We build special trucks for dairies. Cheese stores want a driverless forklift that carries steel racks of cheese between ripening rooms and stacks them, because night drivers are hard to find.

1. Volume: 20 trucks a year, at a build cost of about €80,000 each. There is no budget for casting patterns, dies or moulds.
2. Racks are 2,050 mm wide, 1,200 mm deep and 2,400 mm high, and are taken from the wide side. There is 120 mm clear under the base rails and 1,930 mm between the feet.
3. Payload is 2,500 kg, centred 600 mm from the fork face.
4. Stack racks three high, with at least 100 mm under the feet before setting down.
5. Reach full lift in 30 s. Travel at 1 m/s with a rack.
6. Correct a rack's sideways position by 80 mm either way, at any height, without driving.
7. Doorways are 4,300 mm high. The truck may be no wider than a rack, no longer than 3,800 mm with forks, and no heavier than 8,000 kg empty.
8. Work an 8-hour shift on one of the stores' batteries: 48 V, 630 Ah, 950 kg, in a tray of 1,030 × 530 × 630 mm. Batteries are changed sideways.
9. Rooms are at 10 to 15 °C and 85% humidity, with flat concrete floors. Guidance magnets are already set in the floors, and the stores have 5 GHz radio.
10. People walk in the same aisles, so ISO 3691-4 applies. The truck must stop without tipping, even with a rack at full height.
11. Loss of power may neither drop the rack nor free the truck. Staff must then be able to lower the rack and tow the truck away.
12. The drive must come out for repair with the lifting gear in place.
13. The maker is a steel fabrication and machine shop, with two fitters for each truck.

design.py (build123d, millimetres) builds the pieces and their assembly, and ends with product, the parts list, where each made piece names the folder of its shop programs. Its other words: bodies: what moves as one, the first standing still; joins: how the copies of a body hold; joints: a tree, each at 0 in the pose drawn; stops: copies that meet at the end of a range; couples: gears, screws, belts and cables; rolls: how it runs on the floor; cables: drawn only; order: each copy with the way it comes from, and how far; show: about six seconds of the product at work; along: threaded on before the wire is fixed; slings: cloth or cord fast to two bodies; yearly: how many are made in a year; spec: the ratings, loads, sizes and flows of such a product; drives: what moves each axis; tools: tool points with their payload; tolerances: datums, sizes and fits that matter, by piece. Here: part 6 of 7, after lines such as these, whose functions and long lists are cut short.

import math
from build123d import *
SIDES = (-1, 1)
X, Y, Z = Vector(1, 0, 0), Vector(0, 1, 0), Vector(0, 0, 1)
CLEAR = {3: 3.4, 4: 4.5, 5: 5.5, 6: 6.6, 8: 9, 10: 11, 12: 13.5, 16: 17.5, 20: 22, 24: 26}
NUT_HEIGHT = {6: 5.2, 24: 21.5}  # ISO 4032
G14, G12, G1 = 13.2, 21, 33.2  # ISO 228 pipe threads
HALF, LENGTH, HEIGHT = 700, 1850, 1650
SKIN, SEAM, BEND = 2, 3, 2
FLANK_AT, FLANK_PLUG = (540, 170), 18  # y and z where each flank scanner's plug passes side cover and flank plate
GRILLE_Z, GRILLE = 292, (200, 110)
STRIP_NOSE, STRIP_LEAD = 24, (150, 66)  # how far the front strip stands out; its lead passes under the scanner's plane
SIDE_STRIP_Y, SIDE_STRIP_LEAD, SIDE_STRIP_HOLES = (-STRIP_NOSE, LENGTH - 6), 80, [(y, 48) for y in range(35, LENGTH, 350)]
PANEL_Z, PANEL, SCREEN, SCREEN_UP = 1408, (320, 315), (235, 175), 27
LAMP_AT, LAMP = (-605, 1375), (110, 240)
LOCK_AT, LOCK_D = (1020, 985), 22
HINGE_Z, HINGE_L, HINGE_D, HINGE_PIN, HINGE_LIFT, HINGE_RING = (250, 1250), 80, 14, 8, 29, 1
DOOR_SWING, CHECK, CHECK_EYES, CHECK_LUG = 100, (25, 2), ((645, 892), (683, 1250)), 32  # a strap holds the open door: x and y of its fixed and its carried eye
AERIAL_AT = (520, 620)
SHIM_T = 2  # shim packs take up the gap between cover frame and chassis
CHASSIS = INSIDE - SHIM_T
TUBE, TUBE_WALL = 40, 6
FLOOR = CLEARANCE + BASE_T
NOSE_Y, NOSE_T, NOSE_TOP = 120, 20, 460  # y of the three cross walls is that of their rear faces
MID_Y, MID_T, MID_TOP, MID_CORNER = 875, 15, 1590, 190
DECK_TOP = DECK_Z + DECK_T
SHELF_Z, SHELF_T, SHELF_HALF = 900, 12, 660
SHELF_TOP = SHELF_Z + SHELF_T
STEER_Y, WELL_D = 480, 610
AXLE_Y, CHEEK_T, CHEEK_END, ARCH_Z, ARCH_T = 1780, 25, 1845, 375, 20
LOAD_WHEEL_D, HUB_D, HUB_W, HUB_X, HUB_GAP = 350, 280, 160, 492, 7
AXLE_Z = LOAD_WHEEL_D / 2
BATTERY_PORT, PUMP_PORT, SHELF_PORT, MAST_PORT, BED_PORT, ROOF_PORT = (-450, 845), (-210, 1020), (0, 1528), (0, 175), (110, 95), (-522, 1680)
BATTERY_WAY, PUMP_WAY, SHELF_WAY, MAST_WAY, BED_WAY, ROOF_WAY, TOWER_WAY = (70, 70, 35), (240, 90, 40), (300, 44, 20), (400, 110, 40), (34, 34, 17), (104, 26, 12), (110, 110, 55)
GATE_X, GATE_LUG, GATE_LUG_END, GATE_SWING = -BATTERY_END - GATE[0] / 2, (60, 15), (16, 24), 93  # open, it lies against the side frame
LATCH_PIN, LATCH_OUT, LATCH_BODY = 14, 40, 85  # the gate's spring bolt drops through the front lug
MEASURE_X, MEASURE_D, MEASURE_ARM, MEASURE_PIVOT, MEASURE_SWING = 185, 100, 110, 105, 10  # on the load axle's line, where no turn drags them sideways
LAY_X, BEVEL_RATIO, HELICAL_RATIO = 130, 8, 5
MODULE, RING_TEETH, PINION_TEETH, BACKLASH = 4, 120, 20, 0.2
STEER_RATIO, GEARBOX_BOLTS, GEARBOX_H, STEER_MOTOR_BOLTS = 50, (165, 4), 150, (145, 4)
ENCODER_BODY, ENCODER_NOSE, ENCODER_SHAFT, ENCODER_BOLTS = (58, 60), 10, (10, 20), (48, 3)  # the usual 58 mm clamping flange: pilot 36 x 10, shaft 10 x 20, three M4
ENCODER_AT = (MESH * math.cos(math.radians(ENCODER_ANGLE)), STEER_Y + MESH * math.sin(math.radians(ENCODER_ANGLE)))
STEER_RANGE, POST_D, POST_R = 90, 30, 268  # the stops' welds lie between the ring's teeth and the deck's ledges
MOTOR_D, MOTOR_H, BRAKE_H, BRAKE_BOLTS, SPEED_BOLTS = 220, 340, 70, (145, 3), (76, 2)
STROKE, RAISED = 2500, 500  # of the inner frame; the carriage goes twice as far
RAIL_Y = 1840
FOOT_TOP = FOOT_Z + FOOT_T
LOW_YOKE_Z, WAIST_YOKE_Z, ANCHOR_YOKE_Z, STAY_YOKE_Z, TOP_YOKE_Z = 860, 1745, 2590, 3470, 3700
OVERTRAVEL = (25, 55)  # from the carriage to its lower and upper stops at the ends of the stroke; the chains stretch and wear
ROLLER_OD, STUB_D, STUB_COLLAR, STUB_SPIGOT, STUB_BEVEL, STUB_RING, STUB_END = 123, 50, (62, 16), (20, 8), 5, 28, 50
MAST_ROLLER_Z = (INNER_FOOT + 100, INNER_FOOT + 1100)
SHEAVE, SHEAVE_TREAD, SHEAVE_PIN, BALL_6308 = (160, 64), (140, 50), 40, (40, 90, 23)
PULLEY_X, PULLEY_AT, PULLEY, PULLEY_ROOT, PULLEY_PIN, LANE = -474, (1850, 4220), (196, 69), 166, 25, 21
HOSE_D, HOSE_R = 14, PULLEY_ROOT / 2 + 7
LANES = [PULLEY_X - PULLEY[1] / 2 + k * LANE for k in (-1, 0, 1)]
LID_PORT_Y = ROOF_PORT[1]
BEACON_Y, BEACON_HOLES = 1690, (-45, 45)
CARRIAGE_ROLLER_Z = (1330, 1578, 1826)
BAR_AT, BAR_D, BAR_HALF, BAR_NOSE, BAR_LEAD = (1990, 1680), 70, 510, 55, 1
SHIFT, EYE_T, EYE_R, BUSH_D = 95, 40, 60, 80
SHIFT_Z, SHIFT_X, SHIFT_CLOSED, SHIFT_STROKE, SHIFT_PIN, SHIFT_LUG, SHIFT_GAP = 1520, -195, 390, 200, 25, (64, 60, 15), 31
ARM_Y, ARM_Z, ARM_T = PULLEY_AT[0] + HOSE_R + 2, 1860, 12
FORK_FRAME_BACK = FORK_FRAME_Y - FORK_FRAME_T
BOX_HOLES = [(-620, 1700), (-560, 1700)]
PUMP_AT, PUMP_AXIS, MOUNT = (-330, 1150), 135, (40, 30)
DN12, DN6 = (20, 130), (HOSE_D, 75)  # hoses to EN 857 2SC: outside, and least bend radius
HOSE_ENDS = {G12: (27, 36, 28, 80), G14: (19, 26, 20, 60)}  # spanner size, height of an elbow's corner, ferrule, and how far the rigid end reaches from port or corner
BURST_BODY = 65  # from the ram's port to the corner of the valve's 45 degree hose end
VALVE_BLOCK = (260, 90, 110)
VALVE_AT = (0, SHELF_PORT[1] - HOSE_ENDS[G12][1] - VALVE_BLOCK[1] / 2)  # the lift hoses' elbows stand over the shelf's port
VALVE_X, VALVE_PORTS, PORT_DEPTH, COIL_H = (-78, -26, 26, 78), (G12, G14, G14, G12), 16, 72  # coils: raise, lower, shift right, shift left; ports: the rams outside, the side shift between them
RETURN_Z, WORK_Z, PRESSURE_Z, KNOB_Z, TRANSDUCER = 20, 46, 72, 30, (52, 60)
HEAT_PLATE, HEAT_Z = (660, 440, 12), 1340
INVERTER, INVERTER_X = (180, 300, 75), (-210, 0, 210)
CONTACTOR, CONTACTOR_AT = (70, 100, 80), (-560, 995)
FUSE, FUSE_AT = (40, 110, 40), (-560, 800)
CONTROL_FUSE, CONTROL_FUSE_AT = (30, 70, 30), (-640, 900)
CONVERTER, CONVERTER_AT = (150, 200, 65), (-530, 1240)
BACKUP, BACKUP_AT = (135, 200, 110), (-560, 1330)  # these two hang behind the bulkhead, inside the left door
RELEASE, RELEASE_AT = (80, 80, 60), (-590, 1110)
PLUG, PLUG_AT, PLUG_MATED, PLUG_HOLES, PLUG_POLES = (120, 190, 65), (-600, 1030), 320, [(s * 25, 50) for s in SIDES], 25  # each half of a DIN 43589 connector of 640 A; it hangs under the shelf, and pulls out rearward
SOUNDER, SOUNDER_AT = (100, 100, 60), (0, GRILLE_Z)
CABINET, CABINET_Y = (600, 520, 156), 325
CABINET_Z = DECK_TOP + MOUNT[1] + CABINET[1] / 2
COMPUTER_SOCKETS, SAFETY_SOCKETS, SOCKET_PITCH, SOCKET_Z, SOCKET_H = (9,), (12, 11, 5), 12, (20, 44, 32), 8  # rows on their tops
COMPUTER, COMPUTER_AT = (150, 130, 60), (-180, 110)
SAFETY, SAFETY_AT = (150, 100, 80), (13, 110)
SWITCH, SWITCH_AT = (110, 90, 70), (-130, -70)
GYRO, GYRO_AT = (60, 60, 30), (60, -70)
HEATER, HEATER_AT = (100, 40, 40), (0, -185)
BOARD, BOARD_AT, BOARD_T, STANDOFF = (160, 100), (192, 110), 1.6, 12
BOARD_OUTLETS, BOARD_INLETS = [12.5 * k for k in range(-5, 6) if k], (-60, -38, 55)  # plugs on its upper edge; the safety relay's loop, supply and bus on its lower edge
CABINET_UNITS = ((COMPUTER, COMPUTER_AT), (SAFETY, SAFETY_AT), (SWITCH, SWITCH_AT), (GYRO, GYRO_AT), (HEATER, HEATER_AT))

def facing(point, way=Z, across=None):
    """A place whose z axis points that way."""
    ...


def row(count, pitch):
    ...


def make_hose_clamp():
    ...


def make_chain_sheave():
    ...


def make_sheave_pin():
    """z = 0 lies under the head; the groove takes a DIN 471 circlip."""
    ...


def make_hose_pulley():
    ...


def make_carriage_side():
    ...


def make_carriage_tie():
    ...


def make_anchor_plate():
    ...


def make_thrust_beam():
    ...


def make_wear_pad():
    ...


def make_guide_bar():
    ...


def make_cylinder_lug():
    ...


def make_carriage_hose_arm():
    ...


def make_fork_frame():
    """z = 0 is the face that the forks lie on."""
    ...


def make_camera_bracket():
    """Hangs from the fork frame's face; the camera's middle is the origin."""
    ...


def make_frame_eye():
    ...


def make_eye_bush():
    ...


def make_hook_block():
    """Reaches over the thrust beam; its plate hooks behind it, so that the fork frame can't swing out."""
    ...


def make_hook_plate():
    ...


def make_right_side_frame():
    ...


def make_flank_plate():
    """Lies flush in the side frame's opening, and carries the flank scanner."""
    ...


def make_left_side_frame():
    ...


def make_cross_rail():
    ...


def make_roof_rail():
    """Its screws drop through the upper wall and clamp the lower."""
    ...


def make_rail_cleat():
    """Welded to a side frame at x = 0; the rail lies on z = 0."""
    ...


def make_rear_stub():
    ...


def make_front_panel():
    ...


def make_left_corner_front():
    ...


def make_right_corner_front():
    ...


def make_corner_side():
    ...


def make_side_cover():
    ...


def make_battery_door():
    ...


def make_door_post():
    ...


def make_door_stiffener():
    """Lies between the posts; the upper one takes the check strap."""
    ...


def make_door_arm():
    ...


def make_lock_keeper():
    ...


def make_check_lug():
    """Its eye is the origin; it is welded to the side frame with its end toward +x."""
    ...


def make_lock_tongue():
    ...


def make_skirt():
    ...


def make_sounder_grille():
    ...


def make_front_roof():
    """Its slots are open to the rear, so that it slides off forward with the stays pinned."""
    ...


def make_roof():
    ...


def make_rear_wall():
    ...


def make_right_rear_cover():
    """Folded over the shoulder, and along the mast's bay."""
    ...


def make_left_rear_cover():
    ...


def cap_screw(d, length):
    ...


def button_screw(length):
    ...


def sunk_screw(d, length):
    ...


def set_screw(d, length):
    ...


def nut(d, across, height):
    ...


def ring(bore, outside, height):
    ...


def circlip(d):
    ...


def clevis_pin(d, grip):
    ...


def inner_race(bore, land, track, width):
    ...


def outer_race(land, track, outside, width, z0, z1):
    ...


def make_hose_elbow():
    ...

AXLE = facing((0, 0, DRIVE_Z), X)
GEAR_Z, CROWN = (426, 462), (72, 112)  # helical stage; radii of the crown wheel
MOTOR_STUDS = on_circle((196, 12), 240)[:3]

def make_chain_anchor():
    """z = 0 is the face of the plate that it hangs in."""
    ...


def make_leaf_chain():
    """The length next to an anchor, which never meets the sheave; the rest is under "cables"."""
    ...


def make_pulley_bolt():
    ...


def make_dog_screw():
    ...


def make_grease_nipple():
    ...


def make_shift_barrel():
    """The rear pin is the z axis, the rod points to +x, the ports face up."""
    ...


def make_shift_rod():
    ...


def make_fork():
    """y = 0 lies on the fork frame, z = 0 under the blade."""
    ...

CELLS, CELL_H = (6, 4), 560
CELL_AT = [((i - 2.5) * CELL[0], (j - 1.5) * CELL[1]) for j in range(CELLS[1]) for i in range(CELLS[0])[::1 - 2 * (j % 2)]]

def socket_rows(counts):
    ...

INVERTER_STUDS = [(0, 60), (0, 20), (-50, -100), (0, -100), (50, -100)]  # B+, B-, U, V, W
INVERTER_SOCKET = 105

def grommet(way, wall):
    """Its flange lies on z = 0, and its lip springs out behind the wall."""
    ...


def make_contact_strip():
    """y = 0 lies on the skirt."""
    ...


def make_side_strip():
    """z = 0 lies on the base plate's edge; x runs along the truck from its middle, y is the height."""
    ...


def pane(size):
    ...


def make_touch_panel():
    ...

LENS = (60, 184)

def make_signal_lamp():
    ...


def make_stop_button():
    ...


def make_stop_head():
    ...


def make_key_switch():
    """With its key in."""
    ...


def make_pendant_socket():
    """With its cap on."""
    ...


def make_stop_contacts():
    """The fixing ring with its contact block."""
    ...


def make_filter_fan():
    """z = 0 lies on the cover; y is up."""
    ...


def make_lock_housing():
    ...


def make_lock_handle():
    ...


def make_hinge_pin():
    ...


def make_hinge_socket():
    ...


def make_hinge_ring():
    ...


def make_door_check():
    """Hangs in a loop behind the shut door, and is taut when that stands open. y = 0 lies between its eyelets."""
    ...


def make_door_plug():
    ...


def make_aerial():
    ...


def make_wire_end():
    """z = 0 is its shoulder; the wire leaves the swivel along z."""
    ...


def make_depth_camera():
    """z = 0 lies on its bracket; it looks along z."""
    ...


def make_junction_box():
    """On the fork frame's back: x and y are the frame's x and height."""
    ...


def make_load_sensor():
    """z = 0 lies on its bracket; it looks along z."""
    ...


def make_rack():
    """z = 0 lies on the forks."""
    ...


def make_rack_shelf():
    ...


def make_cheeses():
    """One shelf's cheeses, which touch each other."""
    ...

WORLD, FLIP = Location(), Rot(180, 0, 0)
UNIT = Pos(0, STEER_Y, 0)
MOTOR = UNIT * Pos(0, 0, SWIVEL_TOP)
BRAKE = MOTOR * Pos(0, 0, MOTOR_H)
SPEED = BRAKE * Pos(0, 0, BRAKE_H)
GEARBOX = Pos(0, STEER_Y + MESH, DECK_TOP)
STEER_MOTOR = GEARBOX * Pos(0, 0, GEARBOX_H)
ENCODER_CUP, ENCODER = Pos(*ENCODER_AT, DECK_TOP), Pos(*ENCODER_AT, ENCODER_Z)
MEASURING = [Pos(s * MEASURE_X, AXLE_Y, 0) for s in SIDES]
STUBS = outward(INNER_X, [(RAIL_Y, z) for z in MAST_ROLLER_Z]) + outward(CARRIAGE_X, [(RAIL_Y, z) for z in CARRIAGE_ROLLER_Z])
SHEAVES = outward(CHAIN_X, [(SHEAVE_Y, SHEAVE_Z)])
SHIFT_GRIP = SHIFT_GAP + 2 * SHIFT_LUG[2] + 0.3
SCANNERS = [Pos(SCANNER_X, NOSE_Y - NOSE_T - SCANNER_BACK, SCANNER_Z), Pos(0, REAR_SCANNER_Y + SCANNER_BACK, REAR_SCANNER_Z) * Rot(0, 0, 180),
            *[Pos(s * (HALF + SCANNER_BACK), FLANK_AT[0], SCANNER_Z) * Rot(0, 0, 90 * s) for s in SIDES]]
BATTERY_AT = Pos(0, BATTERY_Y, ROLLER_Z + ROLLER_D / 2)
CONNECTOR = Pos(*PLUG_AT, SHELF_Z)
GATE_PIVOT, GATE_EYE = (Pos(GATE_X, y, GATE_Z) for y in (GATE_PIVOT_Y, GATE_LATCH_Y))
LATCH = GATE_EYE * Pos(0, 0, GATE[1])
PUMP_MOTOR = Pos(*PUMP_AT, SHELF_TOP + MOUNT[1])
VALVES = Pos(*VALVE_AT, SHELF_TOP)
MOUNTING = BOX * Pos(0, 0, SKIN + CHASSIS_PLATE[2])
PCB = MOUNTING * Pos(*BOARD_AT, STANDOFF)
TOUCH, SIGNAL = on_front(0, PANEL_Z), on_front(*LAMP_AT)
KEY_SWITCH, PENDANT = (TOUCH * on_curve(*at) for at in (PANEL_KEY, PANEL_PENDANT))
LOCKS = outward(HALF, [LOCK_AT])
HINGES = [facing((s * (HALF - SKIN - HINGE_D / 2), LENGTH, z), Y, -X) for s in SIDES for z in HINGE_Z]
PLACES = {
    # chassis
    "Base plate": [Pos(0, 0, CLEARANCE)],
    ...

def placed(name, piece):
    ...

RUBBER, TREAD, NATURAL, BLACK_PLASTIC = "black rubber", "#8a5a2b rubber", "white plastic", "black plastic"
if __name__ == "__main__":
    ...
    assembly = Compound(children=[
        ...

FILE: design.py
        *placed("Mast roller inner ring", inner_race(STUB_D, 70, 96, STUB_RING)),  # Mast roller inner ring
        *placed("Mast roller", outer_race(72, 96, ROLLER_OD, STUB_RING, -2, 36)),  # Mast roller
        *placed("Roller circlip", circlip(STUB_D)),  # Roller circlip
        *placed("Chain sheave", make_chain_sheave()),  # Chain sheave
        *placed("Sheave bearing inner ring", inner_race(SHEAVE_PIN, 56, 78, BALL_6308[2])),  # Sheave bearing inner ring
        *placed("Sheave bearing outer ring", outer_race(74, 78, BALL_6308[1], BALL_6308[2], 0, BALL_6308[2])),  # Sheave bearing outer ring
        *placed("Sheave shim", ring(SHEAVE_PIN + 0.1, 50, 3.8)),  # Sheave shim
        *placed("Sheave pin", make_sheave_pin()),  # Sheave pin
        *placed("Sheave set screw", set_screw(8, 20)),  # Sheave set screw
        *placed("Sheave circlip", circlip(SHEAVE_PIN)),  # Sheave circlip
        *placed("Hose pulley", make_hose_pulley()),  # Hose pulley
        *placed("Pulley bolt", make_pulley_bolt()),  # Pulley bolt
        *placed("Chain anchor", make_chain_anchor()),  # Chain anchor
        *placed("Leaf chain", make_leaf_chain()),  # Leaf chain
        *placed("Anchor lock nut", nut(24, 36, 12)),  # Anchor lock nut
        *placed("Anchor nut", nut(24, 36, NUT_HEIGHT[24])),  # Anchor nut
        *placed("Carriage side", make_carriage_side()),  # Carriage side
        *placed("Carriage tie", make_carriage_tie()),  # Carriage tie
        *placed("Anchor plate", make_anchor_plate()),  # Anchor plate
        *placed("Wire end", make_wire_end()),  # Wire end
        *placed("Thrust beam", make_thrust_beam()),  # Thrust beam
        *placed("Carriage hose arm", make_carriage_hose_arm()),  # Carriage hose arm
        *placed("Hose clamp", make_hose_clamp()),  # Hose clamp
        *placed("Hose clamp screw", cap_screw(6, 25)),  # Hose clamp screw
        *placed("Cylinder lug", make_cylinder_lug()),  # Cylinder lug
        *placed("Wear pad", make_wear_pad()),  # Wear pad
        *placed("Pad screw, thread lock", sunk_screw(8, 25)),  # Pad screw, thread lock
        *placed("Pad grease nipple", make_grease_nipple()),  # Pad grease nipple
        *placed("Guide bar", make_guide_bar()),  # Guide bar
        *placed("Bar set screw", make_dog_screw()),  # Bar set screw
        *placed("Shift cylinder barrel", make_shift_barrel()),  # Shift cylinder barrel
        *placed("Hose elbow", make_hose_elbow()),  # Hose elbow
        *placed("Shift cylinder rod", make_shift_rod()),  # Shift cylinder rod
        *placed("Cylinder pin", clevis_pin(SHIFT_PIN, SHIFT_GRIP)),  # Cylinder pin
        *placed("Cylinder circlip", circlip(SHIFT_PIN)),  # Cylinder circlip
        *placed("Fork frame", make_fork_frame()),  # Fork frame
        *placed("Frame eye", make_frame_eye()),  # Frame eye
        *placed("Eye bush", make_eye_bush()),  # Eye bush
        *placed("Grease nipple", make_grease_nipple()),  # Grease nipple
        *placed("Hook block", make_hook_block()),  # Hook block
        *placed("Hook plate", make_hook_plate()),  # Hook plate
        *placed("Hook screw", cap_screw(10, 25)),  # Hook screw
        *placed("Fork", make_fork()),  # Fork
        *placed("Fork lock screw", cap_screw(12, 55)),  # Fork lock screw
        *placed("Camera bracket", make_camera_bracket()),  # Camera bracket
        *placed("Bracket screw", cap_screw(8, 25)),  # Bracket screw
        *placed("Depth camera", make_depth_camera()),  # Depth camera
        *placed("Camera screw", cap_screw(6, 40)),  # Camera screw
        *placed("Junction box", make_junction_box()),  # Junction box
        *placed("Load sensor", make_load_sensor()),  # Load sensor
        *placed("Carriage unit screw", cap_screw(6, 16)),  # Carriage unit screw
        *placed("Left side frame", make_left_side_frame()),  # Left side frame
        *placed("Right side frame", make_right_side_frame()),  # Right side frame
        *placed("Flank plate", make_flank_plate()),  # Flank plate
        *placed("Cross rail", make_cross_rail()),  # Cross rail
        *placed("Rail cleat", make_rail_cleat()),  # Rail cleat
        *placed("Roof rail", make_roof_rail()),  # Roof rail
        *placed("Roof rail screw", cap_screw(8, 20)),  # Roof rail screw
        *placed("Rear stub", make_rear_stub()),  # Rear stub
        *placed("Hinge pin", make_hinge_pin()),  # Hinge pin
        *placed("Hinge ring", make_hinge_ring()),  # Hinge ring
        *placed("Check lug", make_check_lug()),  # Check lug
        *placed("Frame screw", sunk_screw(8, 25)),  # Frame screw
        *placed("Frame shim", ring(CLEAR[8], 20, SHIM_T)),  # Frame shim
        *placed("Skirt", make_skirt()),  # Skirt
        *placed("Skirt screw", button_screw(10)),  # Skirt screw
        *placed("Sounder grille", make_sounder_grille()),  # Sounder grille
        *placed("Grille screw", button_screw(10)),  # Grille screw
        *placed("Grille nut", nut(6, 10, NUT_HEIGHT[6])),  # Grille nut
        *placed("Contact strip", make_contact_strip()),  # Contact strip
        *placed("Strip screw", button_screw(20)),  # Strip screw
        *placed("Side contact strip", make_side_strip()),  # Side contact strip
        *placed("Side strip screw", button_screw(20)),  # Side strip screw
        *placed("Front panel", make_front_panel()),  # Front panel
        *placed("Front panel screw", button_screw(10)),  # Front panel screw
        *placed("Touch panel", make_touch_panel()),  # Touch panel
        *placed("Touch screen", pane(SCREEN)),  # Touch screen
        *placed("Start button", ring(4, 22, 4)),  # Start button
        *placed("Touch panel screw", button_screw(10)),  # Touch panel screw
        *placed("Left corner front", make_left_corner_front()),  # Left corner front
        *placed("Right corner front", make_right_corner_front()),  # Right corner front
        *placed("Corner side", make_corner_side()),  # Corner side
        *placed("Corner screw", button_screw(10)),  # Corner screw
        *placed("Signal lamp", make_signal_lamp()),  # Signal lamp
        *placed("Signal lamp lens", pane(LENS)),  # Signal lamp lens
        *placed("Signal lamp screw", button_screw(10)),  # Signal lamp screw
        *placed("Emergency stop button", make_stop_button()),  # Emergency stop button
        *placed("Emergency stop head", make_stop_head()),  # Emergency stop head
        *placed("Emergency stop contacts", make_stop_contacts()),  # Emergency stop contacts
        *placed("Key switch", make_key_switch()),  # Key switch
        *placed("Key switch contacts", make_stop_contacts()),  # Key switch contacts
        *placed("Pendant socket", make_pendant_socket()),  # Pendant socket
        *placed("Filter fan", make_filter_fan()),  # Filter fan
        *placed("Fan screw", button_screw(16)),  # Fan screw
        *placed("Side cover", make_side_cover()),  # Side cover
        *placed("Side cover screw", button_screw(10)),  # Side cover screw
        *placed("Front roof", make_front_roof()),  # Front roof
        *placed("Roof", make_roof()),  # Roof
        *placed("Roof screw", button_screw(10)),  # Roof screw
        *placed("Roof grommet", grommet(ROOF_WAY, SKIN)),  # Roof grommet
        *placed("Aerial", make_aerial()),  # Aerial
        *placed("Panel nut", nut(LOCK_D, 27, 4)),  # Panel nut
        *placed("Rear wall", make_rear_wall()),  # Rear wall
        *placed("Rear wall screw", button_screw(10)),  # Rear wall screw
        *placed("Left rear cover", make_left_rear_cover()),  # Left rear cover
        *placed("Right rear cover", make_right_rear_cover()),  # Right rear cover
        *placed("Rear cover screw", button_screw(10)),  # Rear cover screw
        *placed("Battery door", make_battery_door()),  # Battery door
        *placed("Door plug", make_door_plug()),  # Door plug
        *placed("Door post", make_door_post()),  # Door post
        *placed("Door stiffener", make_door_stiffener()),  # Door stiffener
        *placed("Door arm", make_door_arm()),  # Door arm
        *placed("Hinge socket", make_hinge_socket()),  # Hinge socket
        *placed("Door check", make_door_check()),  # Door check
        *placed("Check screw", button_screw(12)),  # Check screw
        *placed("Check bolt", button_screw(40)),  # Check bolt
        *placed("Check nut", nut(6, 10, NUT_HEIGHT[6])),  # Check nut
        *placed("Door lock", make_lock_housing()),  # Door lock
        *placed("Door lock handle", make_lock_handle()),  # Door lock handle
        *placed("Lock tongue", make_lock_tongue()),  # Lock tongue
        *placed("Tongue screw", button_screw(10)),  # Tongue screw
        *placed("Lock keeper", make_lock_keeper()),  # Lock keeper
        *placed("Lock keeper screw", cap_screw(8, 16)),  # Lock keeper screw

        *placed("Cheese rack", make_rack()),  # Cheese rack
        *placed("Rack shelf", make_rack_shelf()),  # Rack shelf
        *placed("Cheeses", make_cheeses()),  # Cheeses
    ])


# ================================================================ the product
def copies(*names):
    """"Pin" is all its copies, "Pin-2" that one, ("Pin", 1, 3) those two."""
    found = []
    for name in names:
        if isinstance(name, tuple):
            found += [f"{name[0]}-{k}" for k in name[1:]]
        else:
            found += [f"{name}-{k + 1}" for k in range(len(PLACES[name]))] if name in PLACES else [name]
    return found


def join(kind, first, *others):
    """Joins copies in their order, left with left and right with right."""
    pairs = []
    for other in others:
        a, b = copies(first), copies(other)
        count = max(len(a), len(b))
        pairs += [[a[k * len(a) // count], b[k * len(b) // count], kind] for k in range(count)]
    return pairs


def put(*names, way=Z, travel=200, **more):
    return [{"put": copies(*names), "from": list(way), "travel": travel, **more}]


def lead(*names, path, **more):
    return [{"put": copies(*names), "path": [list(move) for move in path], **more}]


def fit(*names, travel=80, sign=1):
    """Each copy goes in along its own z axis; copies that point the same way share a step."""
    steps = {}
    for copy in copies(*names):
        name, _, k = copy.rpartition("-")
        way = Plane(PLACES[name][int(k) - 1]).z_dir * sign
        steps.setdefault(tuple(round(v, 5) for v in way), []).append(copy)
    return [{"put": found, "from": list(way), "travel": travel} for way, found in steps.items()]


def group(name, *steps):
    return [{"group": name, "steps": [step for some in steps for step in some]}]


def hinge(name, parent, place, **more):
    return {"name": name, "type": "hinge", "on": parent, "moves": name, "at": list(place.position), "axis": list(Plane(place).z_dir), **more}


def slide(name, parent, body, at, axis, ends):
    return {"name": name, "type": "slide", "on": parent, "moves": body, "at": at, "axis": list(axis), "range": ends}


HANDS = list(zip((1, 2), SIDES, ("left", "right")))
TRAVEL = [-RAISED, STROKE - RAISED]
TRACK = [TRAVEL[0] - OVERTRAVEL[0], TRAVEL[1] + OVERTRAVEL[1]]  # of the carriage, from stop to stop
DOOR_WELDED = ("Door post", "Door stiffener", "Door arm", "Hinge socket")

BODIES = {
    "frame": copies("Base plate"),
    "left wheel": copies("Load hub-1", "Load tyre-1", ("Hub bearing outer ring", 1, 2), ("Hub seal", 1, 2), "Wheel brake disc-1", ("Brake disc screw", 1, 2, 3, 4)),
    "right wheel": copies("Load hub-2", "Load tyre-2", ("Hub bearing outer ring", 3, 4), ("Hub seal", 3, 4), "Wheel brake disc-2", ("Brake disc screw", 5, 6, 7, 8)),
    "swivel": copies("Swivel plate", "Slewing ring gear", "Ring gear screw", "Gearbox housing", "Gearbox taper bearing outer ring", "Gearbox lip seal", "Traction motor stator",
        "Motor screw", "Brake magnet", "Brake screw", "Traction encoder", "Traction encoder screw"),
    "drive wheel": copies("Gearbox wheel shaft", "Gearbox taper bearing inner ring", "Drive wheel centre", "Drive tyre", "Wheel bolt"),
    "layshaft": copies("Gearbox layshaft"),
    "traction rotor": copies("Gearbox input pinion", "Traction motor rotor", "Brake disc", "Traction encoder hub"),
    "steering pinion": copies("Steering gearbox output", "Steering pinion", "Pinion key", "Pinion washer", "Pinion screw, thread lock"),
    "steering rotor": copies("Steering gearbox input", "Steering motor rotor"),
    "encoder pinion": copies("Steering encoder shaft", "Encoder pinion", "Encoder set screw"),
    "left measuring arm": copies("Measuring arm with encoder-1"),
    "right measuring arm": copies("Measuring arm with encoder-2"),
    "left measuring wheel": copies("Measuring wheel-1"),
    "right measuring wheel": copies("Measuring wheel-2"),
    "inner mast": copies("Lift cylinder rod", "Rod bolt", "Inner rail", "Inner tie", "Stop tie", "Stop block", "Stop block screw", "Crosshead", "Sheave hanger", "Pulley hanger",
        ("Roller stub", 1, 2, 3, 4), ("Plug shim", 1, 2, 3, 4), ("Thrust plug", 1, 2, 3, 4), ("Mast roller inner ring", 1, 2, 3, 4), ("Roller circlip", 1, 2, 3, 4),
        "Sheave bearing inner ring", "Sheave shim", "Sheave pin", "Sheave set screw", "Sheave circlip", "Pulley bolt"),
    "carriage": copies(("Roller stub", 5, 6, 7, 8, 9, 10), ("Plug shim", 5, 6, 7, 8, 9, 10), ("Thrust plug", 5, 6, 7, 8, 9, 10), ("Mast roller inner ring", 5, 6, 7, 8, 9, 10),
        ("Roller circlip", 5, 6, 7, 8, 9, 10), ("Chain anchor", 3, 4), ("Leaf chain", 3, 4), ("Anchor lock nut", 3, 4), ("Anchor nut", 3, 4), "Carriage side", "Carriage tie", "Anchor plate", "Wire end",
        "Thrust beam", "Carriage hose arm", "Hose clamp-2", ("Hose clamp screw", 3, 4), ("Cylinder lug", 1, 2), "Wear pad", "Pad screw, thread lock", "Pad grease nipple", "Guide bar", "Bar set screw",
        "Shift cylinder barrel", "Hose elbow", "Cylinder pin-1", "Cylinder circlip-1"),
    "left sheave": copies("Chain sheave-1", ("Sheave bearing outer ring", 1, 2)),
    "right sheave": copies("Chain sheave-2", ("Sheave bearing outer ring", 3, 4)),
    "hose pulley": copies("Hose pulley"),
    "fork frame": copies(("Cylinder lug", 3, 4), "Shift cylinder rod", "Cylinder pin-2", "Cylinder circlip-2", "Fork frame", "Frame eye", "Eye bush", "Camera bracket", "Bracket screw",
        "Grease nipple", "Hook block", "Hook plate", "Hook screw", "Fork", "Fork lock screw", "Depth camera", "Camera screw", "Junction box", "Load sensor", "Carriage unit screw",
        "Cheese rack", "Rack shelf", "Cheeses"),
    "left door": copies("Panel nut-2", "Battery door-1", "Door plug-1", *[(name, 1, 2) for name in DOOR_WELDED], "Check bolt-1", "Check nut-1", "Door lock-1"),
    "right door": copies("Panel nut-3", "Battery door-2", "Door plug-2", *[(name, 3, 4) for name in DOOR_WELDED], "Check bolt-2", "Check nut-2", "Door lock-2"),
    "left lock": copies("Door lock handle-1", "Lock tongue-1", "Tongue screw-1"),
    "right lock": copies("Door lock handle-2", "Lock tongue-2", "Tongue screw-2"),
    "battery gate": copies("Battery gate", "Gate latch"),
    "gate bolt": copies("Gate latch bolt"),
    **{f"roller {k}": [copy] for k, copy in enumerate(copies("Mast roller"), 1)},
}

# All welds are MIG fillets, stitched on the covers; the roller stubs' bevels are filled first, and the flank plates are butt welded.
# The frame eyes have a leg of 8 all round, the steering stops one of 6; a seam that another piece covers is welded from its free side.
JOINS = [
    *join("weld", "Base plate", "Nose plate", "Middle bulkhead", "Rear bulkhead", "Tower", "Outer cheek", "Jack pad"), *join("weld", "Tower", "Nose plate", "Middle bulkhead", "Deck ledge"),
    *join("weld", "Drive deck", "Steering stop"), *join("weld", "Pump shelf", "Middle bulkhead", "Rear bulkhead"), *join("weld", "Middle bulkhead", "Latch lug"),
    *join("weld", "Rear bulkhead", "Inner cheek", "Outer cheek", "Wheel arch", "Pivot lug"), *join("weld", "Wheel arch", "Inner cheek", "Outer cheek"),
    *join("weld", "Outer rail", "Mast foot", "Low yoke", "Waist yoke", "Anchor yoke", "Stay yoke", "Top yoke"), *join("weld", "Mast foot", "Mast back", "Scanner plate"),
    *join("weld", "Low yoke", "Mast back"), *join("weld", "Stay yoke", "Stay lug"), *join("weld", "Anchor yoke", "Mast hose arm"), *join("weld", "Stay tube", "Stay plug"),
    *join("weld", "Inner rail", *copies("Inner tie", "Stop tie"), "Crosshead", ("Roller stub", 1, 2, 3, 4)), *join("weld", "Crosshead", "Sheave hanger", "Pulley hanger"),
    *join("weld", "Carriage side", *copies("Carriage tie"), "Anchor plate", "Thrust beam", ("Roller stub", 5, 6, 7, 8, 9, 10)),
    *join("weld", "Carriage side-1", "Carriage hose arm"), *join("weld", "Carriage tie-2", ("Cylinder lug", 1, 2)),
    *join("weld", "Fork frame", "Frame eye", "Hook block", ("Cylinder lug", 3, 4)),
    *join("weld", "Tank body", "Tank end", "Tank boss", "Gauge boss", "Tank baffle", "Hatch ring"),
    *join("weld", "Left side frame", "Cross rail", ("Rear stub", 1, 2, 3)), *join("weld", "Right side frame", "Cross rail", ("Rear stub", 4, 5, 6)),
    *[pair for k, _, hand in HANDS for small in (("Hinge pin", 2 * k - 1, 2 * k), f"Check lug-{k}", f"Rail cleat-{k}", f"Flank plate-{k}") for pair in join("weld", small, f"{hand.title()} side frame")],
    *join("weld", "Left corner front", "Corner side-1"), *join("weld", "Right corner front", "Corner side-2"),
    *join("weld", "Battery door", *DOOR_WELDED), *join("weld", ("Door post", 1, 3), "Door stiffener"), *join("weld", ("Door post", 2, 4), "Door stiffener", "Door arm"),
    *join("weld", "Cabinet", "Cabinet side"), *join("weld", "Pillar stud", "Cabinet"),  # the studs by capacitor discharge
    *join("glue", "Load hub", "Load tyre"),  # a wheel maker casts the tread onto the primed hub
    *join("press", "Load hub", "Hub bearing outer ring", "Hub seal"), *join("press", "Rear bulkhead", "Mast dowel"),
    *join("press", "Roller stub", "Thrust plug"), *join("press", "Chain sheave", "Sheave bearing outer ring"), *join("press", "Frame eye", "Eye bush"),
    # the splines slide, and the encoder's hub has a clamp ring
    *join("press", "Traction motor rotor", "Brake disc", "Traction encoder hub", "Gearbox input pinion"), *join("press", "Steering motor rotor", "Steering gearbox input"),
    *join("glue", "Cabinet lid", "Cabinet gasket"),
    *join("glue", "Touch panel", "Touch screen", "Start button"),
    *join("snap", "Roller stub", "Roller circlip"), *join("snap", "Sheave pin", "Sheave circlip"), *join("snap", "Battery door", "Door plug"),
    *join("rests", "Battery tray", "Battery roller"), *join("rests", "Cheese rack", "Fork"),
]

JOINTS = [
    {**hinge("swivel", "frame", MOTOR, range=[-STEER_RANGE, STEER_RANGE]), "name": "steering"},
    {**hinge("drive wheel", "swivel", UNIT * AXLE), "name": "traction"},
    hinge("layshaft", "swivel", UNIT * Pos(LAY_X, 0, GEAR_Z[0])), hinge("traction rotor", "swivel", MOTOR),
    hinge("steering pinion", "frame", GEARBOX), hinge("steering rotor", "frame", STEER_MOTOR), hinge("encoder pinion", "frame", ENCODER),
    slide("mast", "frame", "inner mast", [0, RAIL_Y, sum(MAST_ROLLER_Z) / 2], Z, TRAVEL),
    slide("lift", "inner mast", "carriage", [0, RAIL_Y, CARRIAGE_ROLLER_Z[1]], Z, TRACK),
    slide("side shift", "carriage", "fork frame", [0, *BAR_AT], X, [-SHIFT, SHIFT]),
    *[hinge(f"{hand} wheel", "frame", facing((s * (HUB_X + HUB_W / 2), AXLE_Y, AXLE_Z), X)) for _, s, hand in HANDS],
    *[hinge(f"{hand} measuring arm", "frame", MEASURING[k - 1] * facing((16, MEASURE_ARM, MEASURE_PIVOT), -X), range=[0, MEASURE_SWING], holds_by="load") for k, _, hand in HANDS],  # they follow the floor
    *[hinge(f"{hand} measuring wheel", f"{hand} measuring arm", PLACES["Measuring wheel"][k - 1]) for k, _, hand in HANDS],
    *[hinge(f"{hand} sheave", "inner mast", facing(SHEAVES[k - 1].position, X)) for k, _, hand in HANDS],
    hinge("hose pulley", "inner mast", facing((LANES[1], *PULLEY_AT), X)),
    *[hinge(f"roller {k}", "inner mast" if k <= 4 else "carriage", at * Pos(0, 0, STUB_COLLAR[1] + STUB_RING / 2)) for k, at in enumerate(STUBS, 1)],
    *[hinge(f"{hand} lock", f"{hand} door", LOCKS[k - 1], range=[0, 90], holds_by=[f"Door lock-{k}", f"Door lock handle-{k}"]) for k, _, hand in HANDS],
    *[hinge(f"{hand} door", "frame", facing(HINGES[2 * k - 1].position + Y * HINGE_D / 2, s * Z), range=[0, DOOR_SWING], after={f"{hand} lock": 90}, holds_by="hand") for k, s, hand in HANDS],  # they lift off once unstrapped
    {**slide("gate bolt", "battery gate", "gate bolt", list(LATCH.position), Z, [0, LATCH_OUT + 2]), "holds_by": "hand"},
    hinge("battery gate", "frame", GATE_PIVOT * FLIP, range=[0, GATE_SWING], after={"left lock": 90, "left door": DOOR_SWING, "gate bolt": LATCH_OUT + 2}, holds_by="hand"),
]

COUPLES = [
    {"follows": "layshaft", "drive": "traction", "ratio": BEVEL_RATIO, "between": ["Gearbox layshaft-1", "Gearbox wheel shaft-1"], "unit": True},
    {"follows": "traction rotor", "drive": "layshaft", "ratio": -HELICAL_RATIO, "between": ["Gearbox input pinion-1", "Gearbox layshaft-1"], "unit": True},
    {"follows": "steering pinion", "drive": "steering", "ratio": -RING_TEETH / PINION_TEETH, "between": ["Steering pinion-1", "Slewing ring gear-1"]},
    {"follows": "steering rotor", "drive": "steering pinion", "ratio": STEER_RATIO, "between": ["Steering gearbox input-1", "Steering gearbox output-1"], "unit": True},
    {"follows": "encoder pinion", "drive": "steering", "ratio": -RING_TEETH / PINION_TEETH, "between": ["Encoder pinion-1", "Slewing ring gear-1"]},
    {"follows": "lift", "drive": "mast", "ratio": 1, "cable": True},
]

STOPS_MET = [
    {"joint": "mast", "at": TRAVEL[0], "between": ["Inner rail-1", "Mast foot-1"]}, {"joint": "mast", "at": TRAVEL[1], "between": ["Lift cylinder rod-1", "Lift cylinder barrel-1"]},
    {"joint": "lift", "at": TRACK[0], "between": ["Carriage side-1", "Stop block-1"]}, {"joint": "lift", "at": TRACK[1], "between": ["Carriage side-1", "Stop block-3"]},
    {"joint": "side shift", "at": -SHIFT, "between": ["Frame eye-2", "Carriage side-2"]}, {"joint": "side shift", "at": SHIFT, "between": ["Frame eye-1", "Carriage side-1"]},
]


def cable(d, finish, *way, bend=None):
    """Runs from corner to corner, each of them rounded. A name among the corners is the body that carries those after it."""
    body, nodes = "frame", []
    for item in way:
        if isinstance(item, str):
            body = item
        else:
            nodes.append((body, Vector(item)))
    runs = [(b - a).normalized() for (_, a), (_, b) in zip(nodes, nodes[1:])]
    through = [(*nodes[0], runs[0])]
    for (body, corner), a, b in zip(nodes[1:], runs, runs[1:]):
        reach = (bend or 3.3 * d) * math.tan(math.radians(a.get_angle(b)) / 2)
        through += [point for point in ((body, corner - a * reach, a), (body, corner + b * reach, b))[reach < 1:] if (point[1] - through[-1][1]).length > 1]
    through.append((*nodes[-1], runs[-1]))
    return {"d": d, "finish": finish, "through": [[body, [round(v, 2) for v in at], [round(v, 4) for v in run]] for body, at, run in through]}


def spot(place, *point):
    return (place * Pos(*point)).position


def into(place, point, length=40):
    """The last two corners of a cable that ends on a place's point, coming down its z axis."""
    return [spot(place, *point) + Plane(place).z_dir * length, spot(place, *point)]


def terminal(name, size, count, k, side):
    """Where a cable ends on a wall unit: the k-th of its upper or lower terminals."""
    return PLACES[name][0] * Pos(row(count, size[0] / (count + 0.5))[k], side * (size[1] / 2 - 12), size[2] + 10)


def jumper(d, finish, a, b, length=45, bend=None):
    """From one terminal to another on the same wall."""
    y = min(a.position.Y, b.position.Y) - length
    return cable(d, finish, a.position, (a.position.X, y, a.position.Z), (b.position.X, y, b.position.Z), b.position, bend=bend)


def signal(socket, *way, d=6):
    """Rises from its socket through the cabinet's roof. The first corner is a y and z, straight before or behind it."""
    (y, z), *rest = way
    return cable(d, GREY_LEAD, socket, (socket.X, socket.Y, z), (socket.X, y, z), *rest)


def down(socket, x, y, *way):
    """Under the roof to the back of the battery bay, and down through the shelf at that x and y."""
    return signal(socket, (y, ROOF_RUN), (socket.X, y, ROOF_RUN - 60), (x, y, SHELF_TOP + 250), *way)


def to_mast(socket, x, *way, up=-15):
    """Down between the lift hoses, and out through the rear bulkhead."""
    return down(socket, x, RISER + 15, (x, RISER + 15, MAST_PORT[1] + up), *way)


def to_nose(socket, *way):
    return signal(socket, (NOSE_RUN, LOW_Z), (socket.X, NOSE_RUN, DECK_TOP + 20), *way)


def over_wall(x):
    """Over the middle bulkhead's cut corner at that x."""
    return [(x, y, MID_TOP - MID_CORNER + CHASSIS - abs(x) + 20) for y in (STUD_Y - 80, MID_Y + 30)]


def to_backup(k):
    """Over the wall, and down to an upper terminal of the backup supply."""
    corner, last = into(BACKUP_TOP[k], (0, 0, 0))
    before, (x, _, z) = over_wall(last.X)
    return [before, (x, corner.Y, z), corner, last]


def over_pulley(x):
    """From the pump bay through the roof, over the hose pulley, and down to the carriage."""
    (y, z), arm = PULLEY_AT, ANCHOR_YOKE_Z + 24
    arc = [(x, y - HOSE_R * math.cos(a) / math.cos(math.radians(15)), z + HOSE_R * math.sin(a) / math.cos(math.radians(15))) for a in map(math.radians, range(15, 180, 30))]
    return [(x, LID_PORT_Y, HEIGHT + 150), (x, y - HOSE_R, arm - 150), (x, y - HOSE_R, arm + 100), "inner mast", (x, y - HOSE_R, z - 100), *arc, (x, y + HOSE_R, z - 100), "carriage", (x, ARM_Y, ARM_Z + 60)]


def ferrule(place, port, corner=0, angle=0):
    """Where a hose leaves its rigid end."""
    return place * Pos(0, 0, corner) * Rot(0, angle, 0) * Pos(0, 0, HOSE_ENDS[port][3])


def hose(start, end, z):
    """A DN12 hose that leaves upright and runs level at that height. It is straight for 1.5 diameters or more behind each ferrule."""
    corners = [(at.position.X, at.position.Y, z) for at in (start, end) if abs(at.position.Z - z) > 1]
    return cable(DN12[0], RUBBER, start.position, *corners, end.position, bend=DN12[1])


RED_LEAD, BLACK_LEAD, ORANGE_LEAD, GREY_LEAD = "red rubber", "black rubber", "orange rubber", "dark grey rubber"
COMPUTER_LEADS = ("supply", "pump", "traction", "steering", "left wheel", "magnet bar", "right wheel", "touch panel", "mast")
SAFETY_LEADS = ("supply", "contactor", "pump off", "left stop", "left brake", "keeper", "rear scanner", "height", "pressure", "right brake", "right stop", "steering off",
                "left strip", "brake", "speed", "traction off", "start", "front strip", "panel stop", "front scanner", "angle", "corner stop", "right strip", "left flank", "release", "mode", "pendant", "right flank")
COMPUTER_OUT, SAFETY_OUT = ({name: spot(MOUNTING, at[0] + x, at[1] + size[1] / 2 + SOCKET_H, z) for name, (x, z) in zip(names, socket_rows(counts))}
                            for (size, at), names, counts in zip(CABINET_UNITS, (COMPUTER_LEADS, SAFETY_LEADS), (COMPUTER_SOCKETS, SAFETY_SOCKETS)))
BOARD_OUT = [spot(PCB, x, BOARD[1] / 2 - 1, BOARD_T + 4) for x in BOARD_OUTLETS]
BOARD_IN = [spot(PCB, x, 1 - BOARD[1] / 2, BOARD_T + 4) for x in BOARD_INLETS]
PUMP_DRIVE, TRACTION_DRIVE, STEERING_DRIVE = DRIVES = [at * Pos(0, 0, INVERTER[2]) for at in PLACES["Inverter"] + PLACES["Steering inverter"]]
CAN_PIN, OFF_PIN, KEY_PIN, SENSOR_PIN = ((x, INVERTER_SOCKET, 0) for x in row(4, 15))
PLUS, MINUS, *PHASES = INVERTER_STUDS
FUSE_IN, FUSE_OUT, TAP_IN, TAP_OUT, CONTACTOR_IN, CONTACTOR_OUT = (terminal(name, size, 1, 0, s) for name, size in (("Main fuse", FUSE), ("Control fuse", CONTROL_FUSE), ("Main contactor", CONTACTOR)) for s in SIDES)
CONVERTER_IN, CONVERTER_OUT = ([terminal("DC converter", CONVERTER, 3, k, s) for k in range(3)] for s in SIDES)
BACKUP_LOW, BACKUP_TOP = ([terminal("Backup supply", BACKUP, 3, k, s) for k in range(3)] for s in SIDES)
PLUG_OUT, PLUG_IN = ([spot(CONNECTOR, -s * PLUG_POLES, y, -PLUG[2] / 2) for s in SIDES] for y in (0, PLUG_MATED))  # minus, plus
PORT_MINUS, PORT_PLUS = (Vector(BATTERY_PORT[0] - s * 12, 0, BATTERY_PORT[1]) for s in SIDES)
POLES = [spot(BATTERY_AT, x - 45, y, CELL_H) for x, y in (CELL_AT[-1], CELL_AT[0])]
STUD_Y, BUS_Z = PUMP_DRIVE.position.Y + 5, [HEAT_Z + stud[1] for stud in (PLUS, MINUS)]
ROOF_RUN, NOSE_RUN, RISER, FRAME_RUN = HEIGHT - SKIN - TUBE - 6, NOSE_Y - NOSE_T - 8, SHELF_PORT[1], FORK_FRAME_BACK - 10  # z under the roof rails; y before the nose, behind the battery, on the fork frame
LOW_Z, HIGH_Z = CABINET_Z + CABINET[1] / 2 + 35, CABINET_Z + CABINET[1] / 2 + 95  # the lowest runs above the cabinet
PUMP_END, FILTER_END = (ferrule(at, G12) for at in PLACES["Hose fitting"])
PRESSURE_END, RETURN_END, *LIFT_ENDS = (ferrule(at, G12, HOSE_ENDS[G12][1], 90) for at in PLACES["Valve elbow"])
RAM_ENDS = [ferrule(at, G12, BURST_BODY, 45) for at in PLACES["Burst valve"]]
SHIFT_ENDS = [ferrule(at, G14, HOSE_ENDS[G14][1], 90) for at in PLACES["Small hose fitting"]]
JUNCTION = (BOX_HOLES[0][0] - 15, BOX_HOLES[0][0] + 215, BOX_HOLES[0][1] + 65)  # its ends in x, and its underside
LAMP_Y = BEACON_Y + 20 - 55
FEET_Z = FOOT_TOP + 5
RELEASE_TOP = facing((RELEASE_AT[0], MID_Y + RELEASE[2] / 2, RELEASE_AT[1] + RELEASE[1] / 2))
AERIAL_LEAD = (-84, COMPUTER_OUT["supply"].Y)  # rises between computer and safety controller

# Supply rails
#   48 V, 630 Ah battery -> plug 640 A -> fuse 500 A -> main contactor 600 A -> B+ of the three inverters, each with a fuse of its own; B- straight from the plug;
#     95 mm2, for 440 A with all three motors at their ratings.
#   48 V, 12 A from behind the main fuse -> control fuse 20 A -> converter; 6 mm2. The key switch starts the converter, and the inverters' logic and pre-charge,
#     so that the contactor closes on charged capacitors.
#   Standing 24 V, 20 A from the isolated converter -> computer (with switch, gyro, heater), and the backup supply.
#   Backed 24 V, 15 A, 7 Ah from the backup supply -> safety controller, its three brake outputs, and through its terminals the driver board's logic, lamps,
#     sounder and fans; and -> the brake release. It outlasts a blown fuse, a pulled plug or a flat battery.
#   Safe 24 V, 4 A, from the driver board through the safety controller's two relay contacts and back -> the board's four valve outputs.
# Drives, each on three leads from its inverter, which reads its motor's sensor
#   Pump motor 11 kW, 50 mm2, left inverter (450 A peak).
#   Traction motor 6 kW, 25 mm2, middle inverter (450 A peak); the leads hang in a loop above the steering axis.
#   Steering motor 1.46 kW, 6 mm2, right inverter (80 A peak).
# Safety controller, a socket and cable each: contactor coil and mirror contact, safe torque off of three inverters, traction brake, two wheel brakes;
#   traction encoder, steering encoder, draw wire, pressure transducer, four scanners, three contact strips, four stop buttons, start button, the switch of
#   the battery gate's bolt, mode key, pendant socket, brake release.
#   Ethernet through the switch gives the computer its state, speed, angle, height, load and the scanners' data.
#   It picks the scanners' fields by speed and angle, and stops the lift over the rated load. With the forks over 500 mm the truck runs straight, at 0.3 m/s.
#   The truck turns or carries a rack only with the forks at 300 mm or more, so that the flank scanners see beneath it; in turns their fields reach 200 mm past its sides.
#   In a turn the speed is also held to what stops the flank within the side strips' overtravel: 0.35 m/s at 10 degrees,
#   0.2 at 30, and 0.1 at full lock.
#   Every stop takes the safe 24 V and the pump's torque at once: the seated valves shut, and the lamps stay lit.
#   Forks low: safe torque off, the contactor and all three brakes drop together, 0.115 g.
#   Forks over 500 mm (stop category 1): the traction inverter ramps down at 0.3 m/s2, watched by the encoder, and torque, contactor and brakes drop at
#   standstill. If the ramp fails or the 48 V goes, only the traction brake drops; it unloads its own wheel, which holds it to 0.045 g. The wheel brakes
#   stay fed from the backup supply until the truck stands, 2 s at most.
#   Recovery: with the mode key at "hand", a pendant with enabling switch drives at 0.1 m/s. On a dead truck the brake release's key feeds the three brakes
#   from the backup supply and opens the stop circuit; the truck is then towed by the eye in its nose, or jacked on its four pads.
# Computer, a socket and cable each: CAN to the three inverters, magnet bar and two measuring wheels;
#   Ethernet to the touch panel and over the mast to the junction box (two depth cameras, two load sensors, side shift sensor).
# Driver board, a terminal and cable each: four valve coils, warning lamps, blue spot, signal lamp, sounder, two fans.
MAIN = {"bend": 55}
POWER = [
    # the battery's leads lie in a loop that lets the socket pull out
    *[cable(18, finish, pole, (pole.X, pole.Y, plug.Z - 40), (pole.X + 120 + out, pole.Y, plug.Z - 40), (pole.X + 120 + out, RISER - 12 + out, plug.Z), (plug.X, RISER - 12 + out, plug.Z), plug, **MAIN)
      for finish, pole, plug, out in zip((BLACK_LEAD, RED_LEAD), POLES, PLUG_IN, (0, 25))],
    cable(18, RED_LEAD, PLUG_OUT[1], (PLUG_OUT[1].X, MID_Y + 60, PLUG_OUT[1].Z), PORT_PLUS + Y * (MID_Y + 60), (PORT_PLUS.X, STUD_Y - 30, PORT_PLUS.Z), *into(FUSE_IN, (0, 0, 0), 62), **MAIN),
    jumper(18, RED_LEAD, FUSE_OUT, CONTACTOR_IN, 62, **MAIN),
    cable(18, RED_LEAD, *into(CONTACTOR_OUT, (0, 0, 0), 110)[::-1], (BATTERY_PORT[0], STUD_Y - 115, BUS_Z[0]), (BATTERY_PORT[0], STUD_Y, BUS_Z[0]), (INVERTER_X[0] - 9, STUD_Y, BUS_Z[0]), **MAIN),
    cable(18, BLACK_LEAD, PLUG_OUT[0], (PLUG_OUT[0].X, MID_Y + 85, PLUG_OUT[0].Z), PORT_MINUS + Y * (MID_Y + 85), PORT_MINUS + Y * STUD_Y, (BATTERY_PORT[0] + 20, STUD_Y, BUS_Z[1]),
          (INVERTER_X[0] - 9, STUD_Y, BUS_Z[1]), **MAIN),
    *[cable(18, finish, (a + 9, STUD_Y, z), (b - 9, STUD_Y, z)) for finish, z in zip((RED_LEAD, BLACK_LEAD), BUS_Z) for a, b in zip(INVERTER_X, INVERTER_X[1:])],
    cable(6, RED_LEAD, spot(FUSE_OUT, -5, 0, -4), (TAP_IN.position.X, FUSE_OUT.position.Y + 4, FUSE_OUT.position.Z), spot(TAP_IN, 0, -5, -2)),
    jumper(6, RED_LEAD, TAP_OUT, CONVERTER_IN[0], 30),
    cable(6, BLACK_LEAD, (INVERTER_X[0], STUD_Y - 5, BUS_Z[1]), (INVERTER_X[0], STUD_Y - 45, BUS_Z[1]), (BATTERY_PORT[0] + 50, STUD_Y - 45, BUS_Z[1]), *into(CONVERTER_IN[2], (0, 0, 0), 52)),
    *[cable(14, ORANGE_LEAD, stud, stud - Y * 50, (stud.X, stud.Y - 50, PUMP_PORT[1]), (stud.X, MID_Y + 70, PUMP_PORT[1]), (stud.X, MID_Y + 70, HEAT_Z - 40), *into(PUMP_MOTOR, (x, 0, PUMP_AXIS + 140), 83))
      for phase, x in zip(PHASES, (-170, -140, -110)) for stud in [spot(PUMP_DRIVE, *phase, 0)]],
    *[cable(10, ORANGE_LEAD, stud, stud - Y * 70, (stud.X, STEER_Y + 110, HEAT_Z + 20), (stud.X / 2, STEER_Y, HEAT_Z + 20), (stud.X / 2, STEER_Y, HEAT_Z - 70), "swivel", *into(MOTOR, (*post, MOTOR_H + 25), 150))
      for phase, post in zip(PHASES, MOTOR_STUDS) for stud in [spot(TRACTION_DRIVE, *phase, 0)]],
    *[cable(7, ORANGE_LEAD, stud, stud - Y * 45, *into(STEER_MOTOR * Rot(0, 0, 45), (phase[0] / 3, -73, 190), 120)) for phase in PHASES for stud in [spot(STEERING_DRIVE, *phase, 0)]],
    # the key switch, and the key line from the converter to the inverters
    cable(6, GREY_LEAD, *into(KEY_SWITCH * FLIP, (0, 0, 47), 60)[::-1], (CONVERTER_AT[0], CABINET_Y - 70, HIGH_Z + 10), (CONVERTER_AT[0] - 70, STEER_Y, HIGH_Z - 60), (CONVERTER_AT[0] - 70, STUD_Y - 120, HIGH_Z - 60), *into(CONVERTER_IN[1], (0, 0, 0), 70)),
    cable(5, GREY_LEAD, *into(CONVERTER_OUT[2], (0, 0, 0), 75)[::-1], (BATTERY_PORT[0] + 40, STUD_Y - 68, BUS_Z[0]), (INVERTER_X[0] - 60, STUD_Y - 68, BUS_Z[0]), *into(PUMP_DRIVE, KEY_PIN, 25)),
    *[jumper(5, GREY_LEAD, a * Pos(KEY_PIN) * Pos(0, -7), b * Pos(KEY_PIN) * Pos(0, 7), 22) for a, b in zip(DRIVES, DRIVES[1:])],
]

SIGNALS = [
    # 24 V into the cabinet, the safety controller's by way of the backup supply, and the links inside it
    signal(COMPUTER_OUT["supply"], (CABINET_Y + 30, HIGH_Z), (CONVERTER_OUT[1].position.X, CABINET_Y + 30, HIGH_Z), *into(CONVERTER_OUT[1], (0, 0, 0), 70), d=7),
    cable(7, GREY_LEAD, *into(CONVERTER_OUT[0], (0, 0, 0), 90)[::-1], *to_backup(1)),
    signal(SAFETY_OUT["supply"], (CABINET_Y + 45, HIGH_Z + 15), (BACKUP_TOP[2].position.X, CABINET_Y + 45, HIGH_Z + 15), *to_backup(2), d=7),
    cable(7, GREY_LEAD, *into(BACKUP_LOW[2], (0, 0, 0), 30)[::-1], (RELEASE_AT[0], MID_Y + 150, RELEASE_AT[1] + 80), *into(RELEASE_TOP, (0, 0, 0))),
    signal(SAFETY_OUT["release"], (CABINET_Y + 15, HIGH_Z + 45), (-SHELF_HALF + 15, CABINET_Y + 15, HIGH_Z + 45), *over_wall(-SHELF_HALF + 15),
           (-SHELF_HALF + 15, MID_Y + 30, RELEASE_AT[1] + 100), *into(RELEASE_TOP, (-25, 0, 0), 30), d=7),
    *[jumper(5, GREY_LEAD, terminal("Vehicle computer", COMPUTER, 4, k, -1), end, 25) for k, end in ((1, terminal("Network switch", SWITCH, 3, 0, 1)), (3, terminal("Gyro", GYRO, 1, 0, 1)))],
    jumper(5, GREY_LEAD, terminal("Vehicle computer", COMPUTER, 4, 0, -1), MOUNTING * Pos(HEATER_AT[0] - 45, HEATER_AT[1], HEATER[2]), 65),
    jumper(5, GREY_LEAD, terminal("Safety controller", SAFETY, 3, 0, -1), terminal("Network switch", SWITCH, 3, 2, 1), 35),
    *[cable(5, GREY_LEAD, start, start - Y * out, (end.X, start.Y - out, end.Z - 50), end - Z * 50, end) for end, (unit, out) in
      zip(BOARD_IN, ((("Safety controller", SAFETY, 3, 1), 20), (("Safety controller", SAFETY, 3, 2), 30), (("Vehicle computer", COMPUTER, 4, 2), 65))) for start in [terminal(*unit, -1).position]],
    cable(5, GREY_LEAD, *into(terminal("Network switch", SWITCH, 3, 1, 1), (0, 0, 0), 20)[::-1], (AERIAL_LEAD[0], CABINET_Y - 108, CABINET_Z + 25), (*AERIAL_LEAD, CABINET_Z + 25), (*AERIAL_LEAD, ROOF_RUN - 60),
          (AERIAL_AT[0], AERIAL_LEAD[1] + 120, ROOF_RUN - 60), (*AERIAL_AT, ROOF_RUN - 30), (*AERIAL_AT, HEIGHT - 14)),
    # the drives
    *[signal(COMPUTER_OUT[name], (STEER_Y + 150, HEAT_Z + 130 + 10 * k), *into(drive, CAN_PIN, 60)) for k, (name, drive) in enumerate(zip(("pump", "traction", "steering"), DRIVES))],
    *[signal(SAFETY_OUT[name], (STEER_Y + 150, HEAT_Z + 170 + 10 * k), *into(drive, OFF_PIN, 45)) for k, (name, drive) in enumerate(zip(("pump off", "traction off", "steering off"), DRIVES))],
    cable(5, GREY_LEAD, *into(PUMP_DRIVE, SENSOR_PIN)[::-1], (INVERTER_X[0] + SENSOR_PIN[0], STUD_Y - 45, ROOF_RUN - 6), (INVERTER_X[0] + SENSOR_PIN[0], MID_Y + 70, ROOF_RUN - 6), *into(PUMP_MOTOR, (-140, 30, PUMP_AXIS + 140), 200)),
    cable(5, GREY_LEAD, *into(TRACTION_DRIVE, SENSOR_PIN, 90)[::-1], (10, STEER_Y + 20, HEAT_Z + 60), (10, STEER_Y + 20, HIGH_Z - 50), "swivel", *into(SPEED, (10, 14, 44), 90)),
    cable(5, GREY_LEAD, *into(STEERING_DRIVE, SENSOR_PIN, 90)[::-1], (INVERTER_X[2] / 2, STUD_Y - 110, HEAT_Z - 170), *into(STEER_MOTOR, (0, 0, 238), 50)),
    signal(SAFETY_OUT["angle"], (CABINET_Y + 30, LOW_Z), (ENCODER_AT[0], CABINET_Y + 60, LOW_Z), (ENCODER_AT[0], STEER_Y, LOW_Z - 100), *into(ENCODER, (0, 0, ENCODER_BODY[1]), 120)),
    signal(SAFETY_OUT["contactor"], (CABINET_Y + 60, HIGH_Z + 30), (CONTACTOR_AT[0] - 60, CABINET_Y + 60, HIGH_Z + 30), *into(PLACES["Main contactor"][0], (-24, 0, CONTACTOR[2]), 150)),
    *[signal(socket, (STEER_Y - 20, HIGH_Z + 10), (socket.X, STEER_Y - 20, HIGH_Z - 50), "swivel", *into(place, point, 90)) for socket, place, point in
      ((SAFETY_OUT["speed"], SPEED, (-10, 0, 44)), (SAFETY_OUT["brake"], BRAKE, (-48, 48, BRAKE_H)))],
    *[signal(socket, (VALVE_AT[1], ROOF_RUN), *into(VALVES, (x, 0, VALVE_BLOCK[2] + COIL_H), 150)) for socket, x in zip(BOARD_OUT, VALVE_X)],
    signal(SAFETY_OUT["pressure"], (VALVE_AT[1] - 150, ROOF_RUN), *into(PLACES["Pressure transducer"][0], (0, 0, TRANSDUCER[1]), 45)),
    # the front, and the strips
    to_nose(SAFETY_OUT["front scanner"], *into(SCANNERS[0], (0, 45, 135), 120)),
    to_nose(SAFETY_OUT["front strip"], (STRIP_LEAD[0], NOSE_RUN, GRILLE_Z), (STRIP_LEAD[0], NOSE_RUN, STRIP_LEAD[1]), (STRIP_LEAD[0], 0, STRIP_LEAD[1])),
    *[to_nose(SAFETY_OUT[f"{hand} strip"], *[(s * x, SIDE_STRIP_LEAD, z) for x, z in ((CHASSIS - 38, NOSE_TOP - 60), (CHASSIS - 38, FLOOR - 12), (CHASSIS, FLOOR - 12))]) for _, s, hand in HANDS],
    *[signal(SAFETY_OUT[f"{hand} flank"], (FLANK_AT[0], HIGH_Z + 66), *[(s * x, FLANK_AT[0], z) for x, z in ((HALF - 32, HIGH_Z + 66), (HALF - 32, FLANK_AT[1]), (HALF, FLANK_AT[1]))]) for _, s, hand in HANDS],
    signal(BOARD_OUT[7], (NOSE_RUN - 10, LOW_Z - 22), (BOARD_OUT[7].X, NOSE_RUN - 10, NOSE_TOP + 200), (0, NOSE_RUN - 22, NOSE_TOP - 40), (0, NOSE_RUN - 22, GRILLE_Z + SOUNDER[1] / 2)),
    signal(COMPUTER_OUT["touch panel"], (CABINET_Y - 90, PANEL_Z), *into(TOUCH * FLIP, (-60, -SCREEN_UP, 55))),
    signal(SAFETY_OUT["start"], (CABINET_Y - 105, PANEL_Z - 45), *into(TOUCH * FLIP, (0, 45, 55), 30)),
    *[signal(SAFETY_OUT[name], (CABINET_Y - 105, z), *into(at * FLIP, (0, y, back), 45)) for name, at, z, y, back in (("mode", KEY_SWITCH, HIGH_Z + 22, -12, 47), ("pendant", PENDANT, HIGH_Z + 47, 0, 18))],
    signal(BOARD_OUT[6], (CABINET_Y - 90, LAMP_AT[1] - 45), *into(SIGNAL * FLIP, (0, 0, 28), 110)),
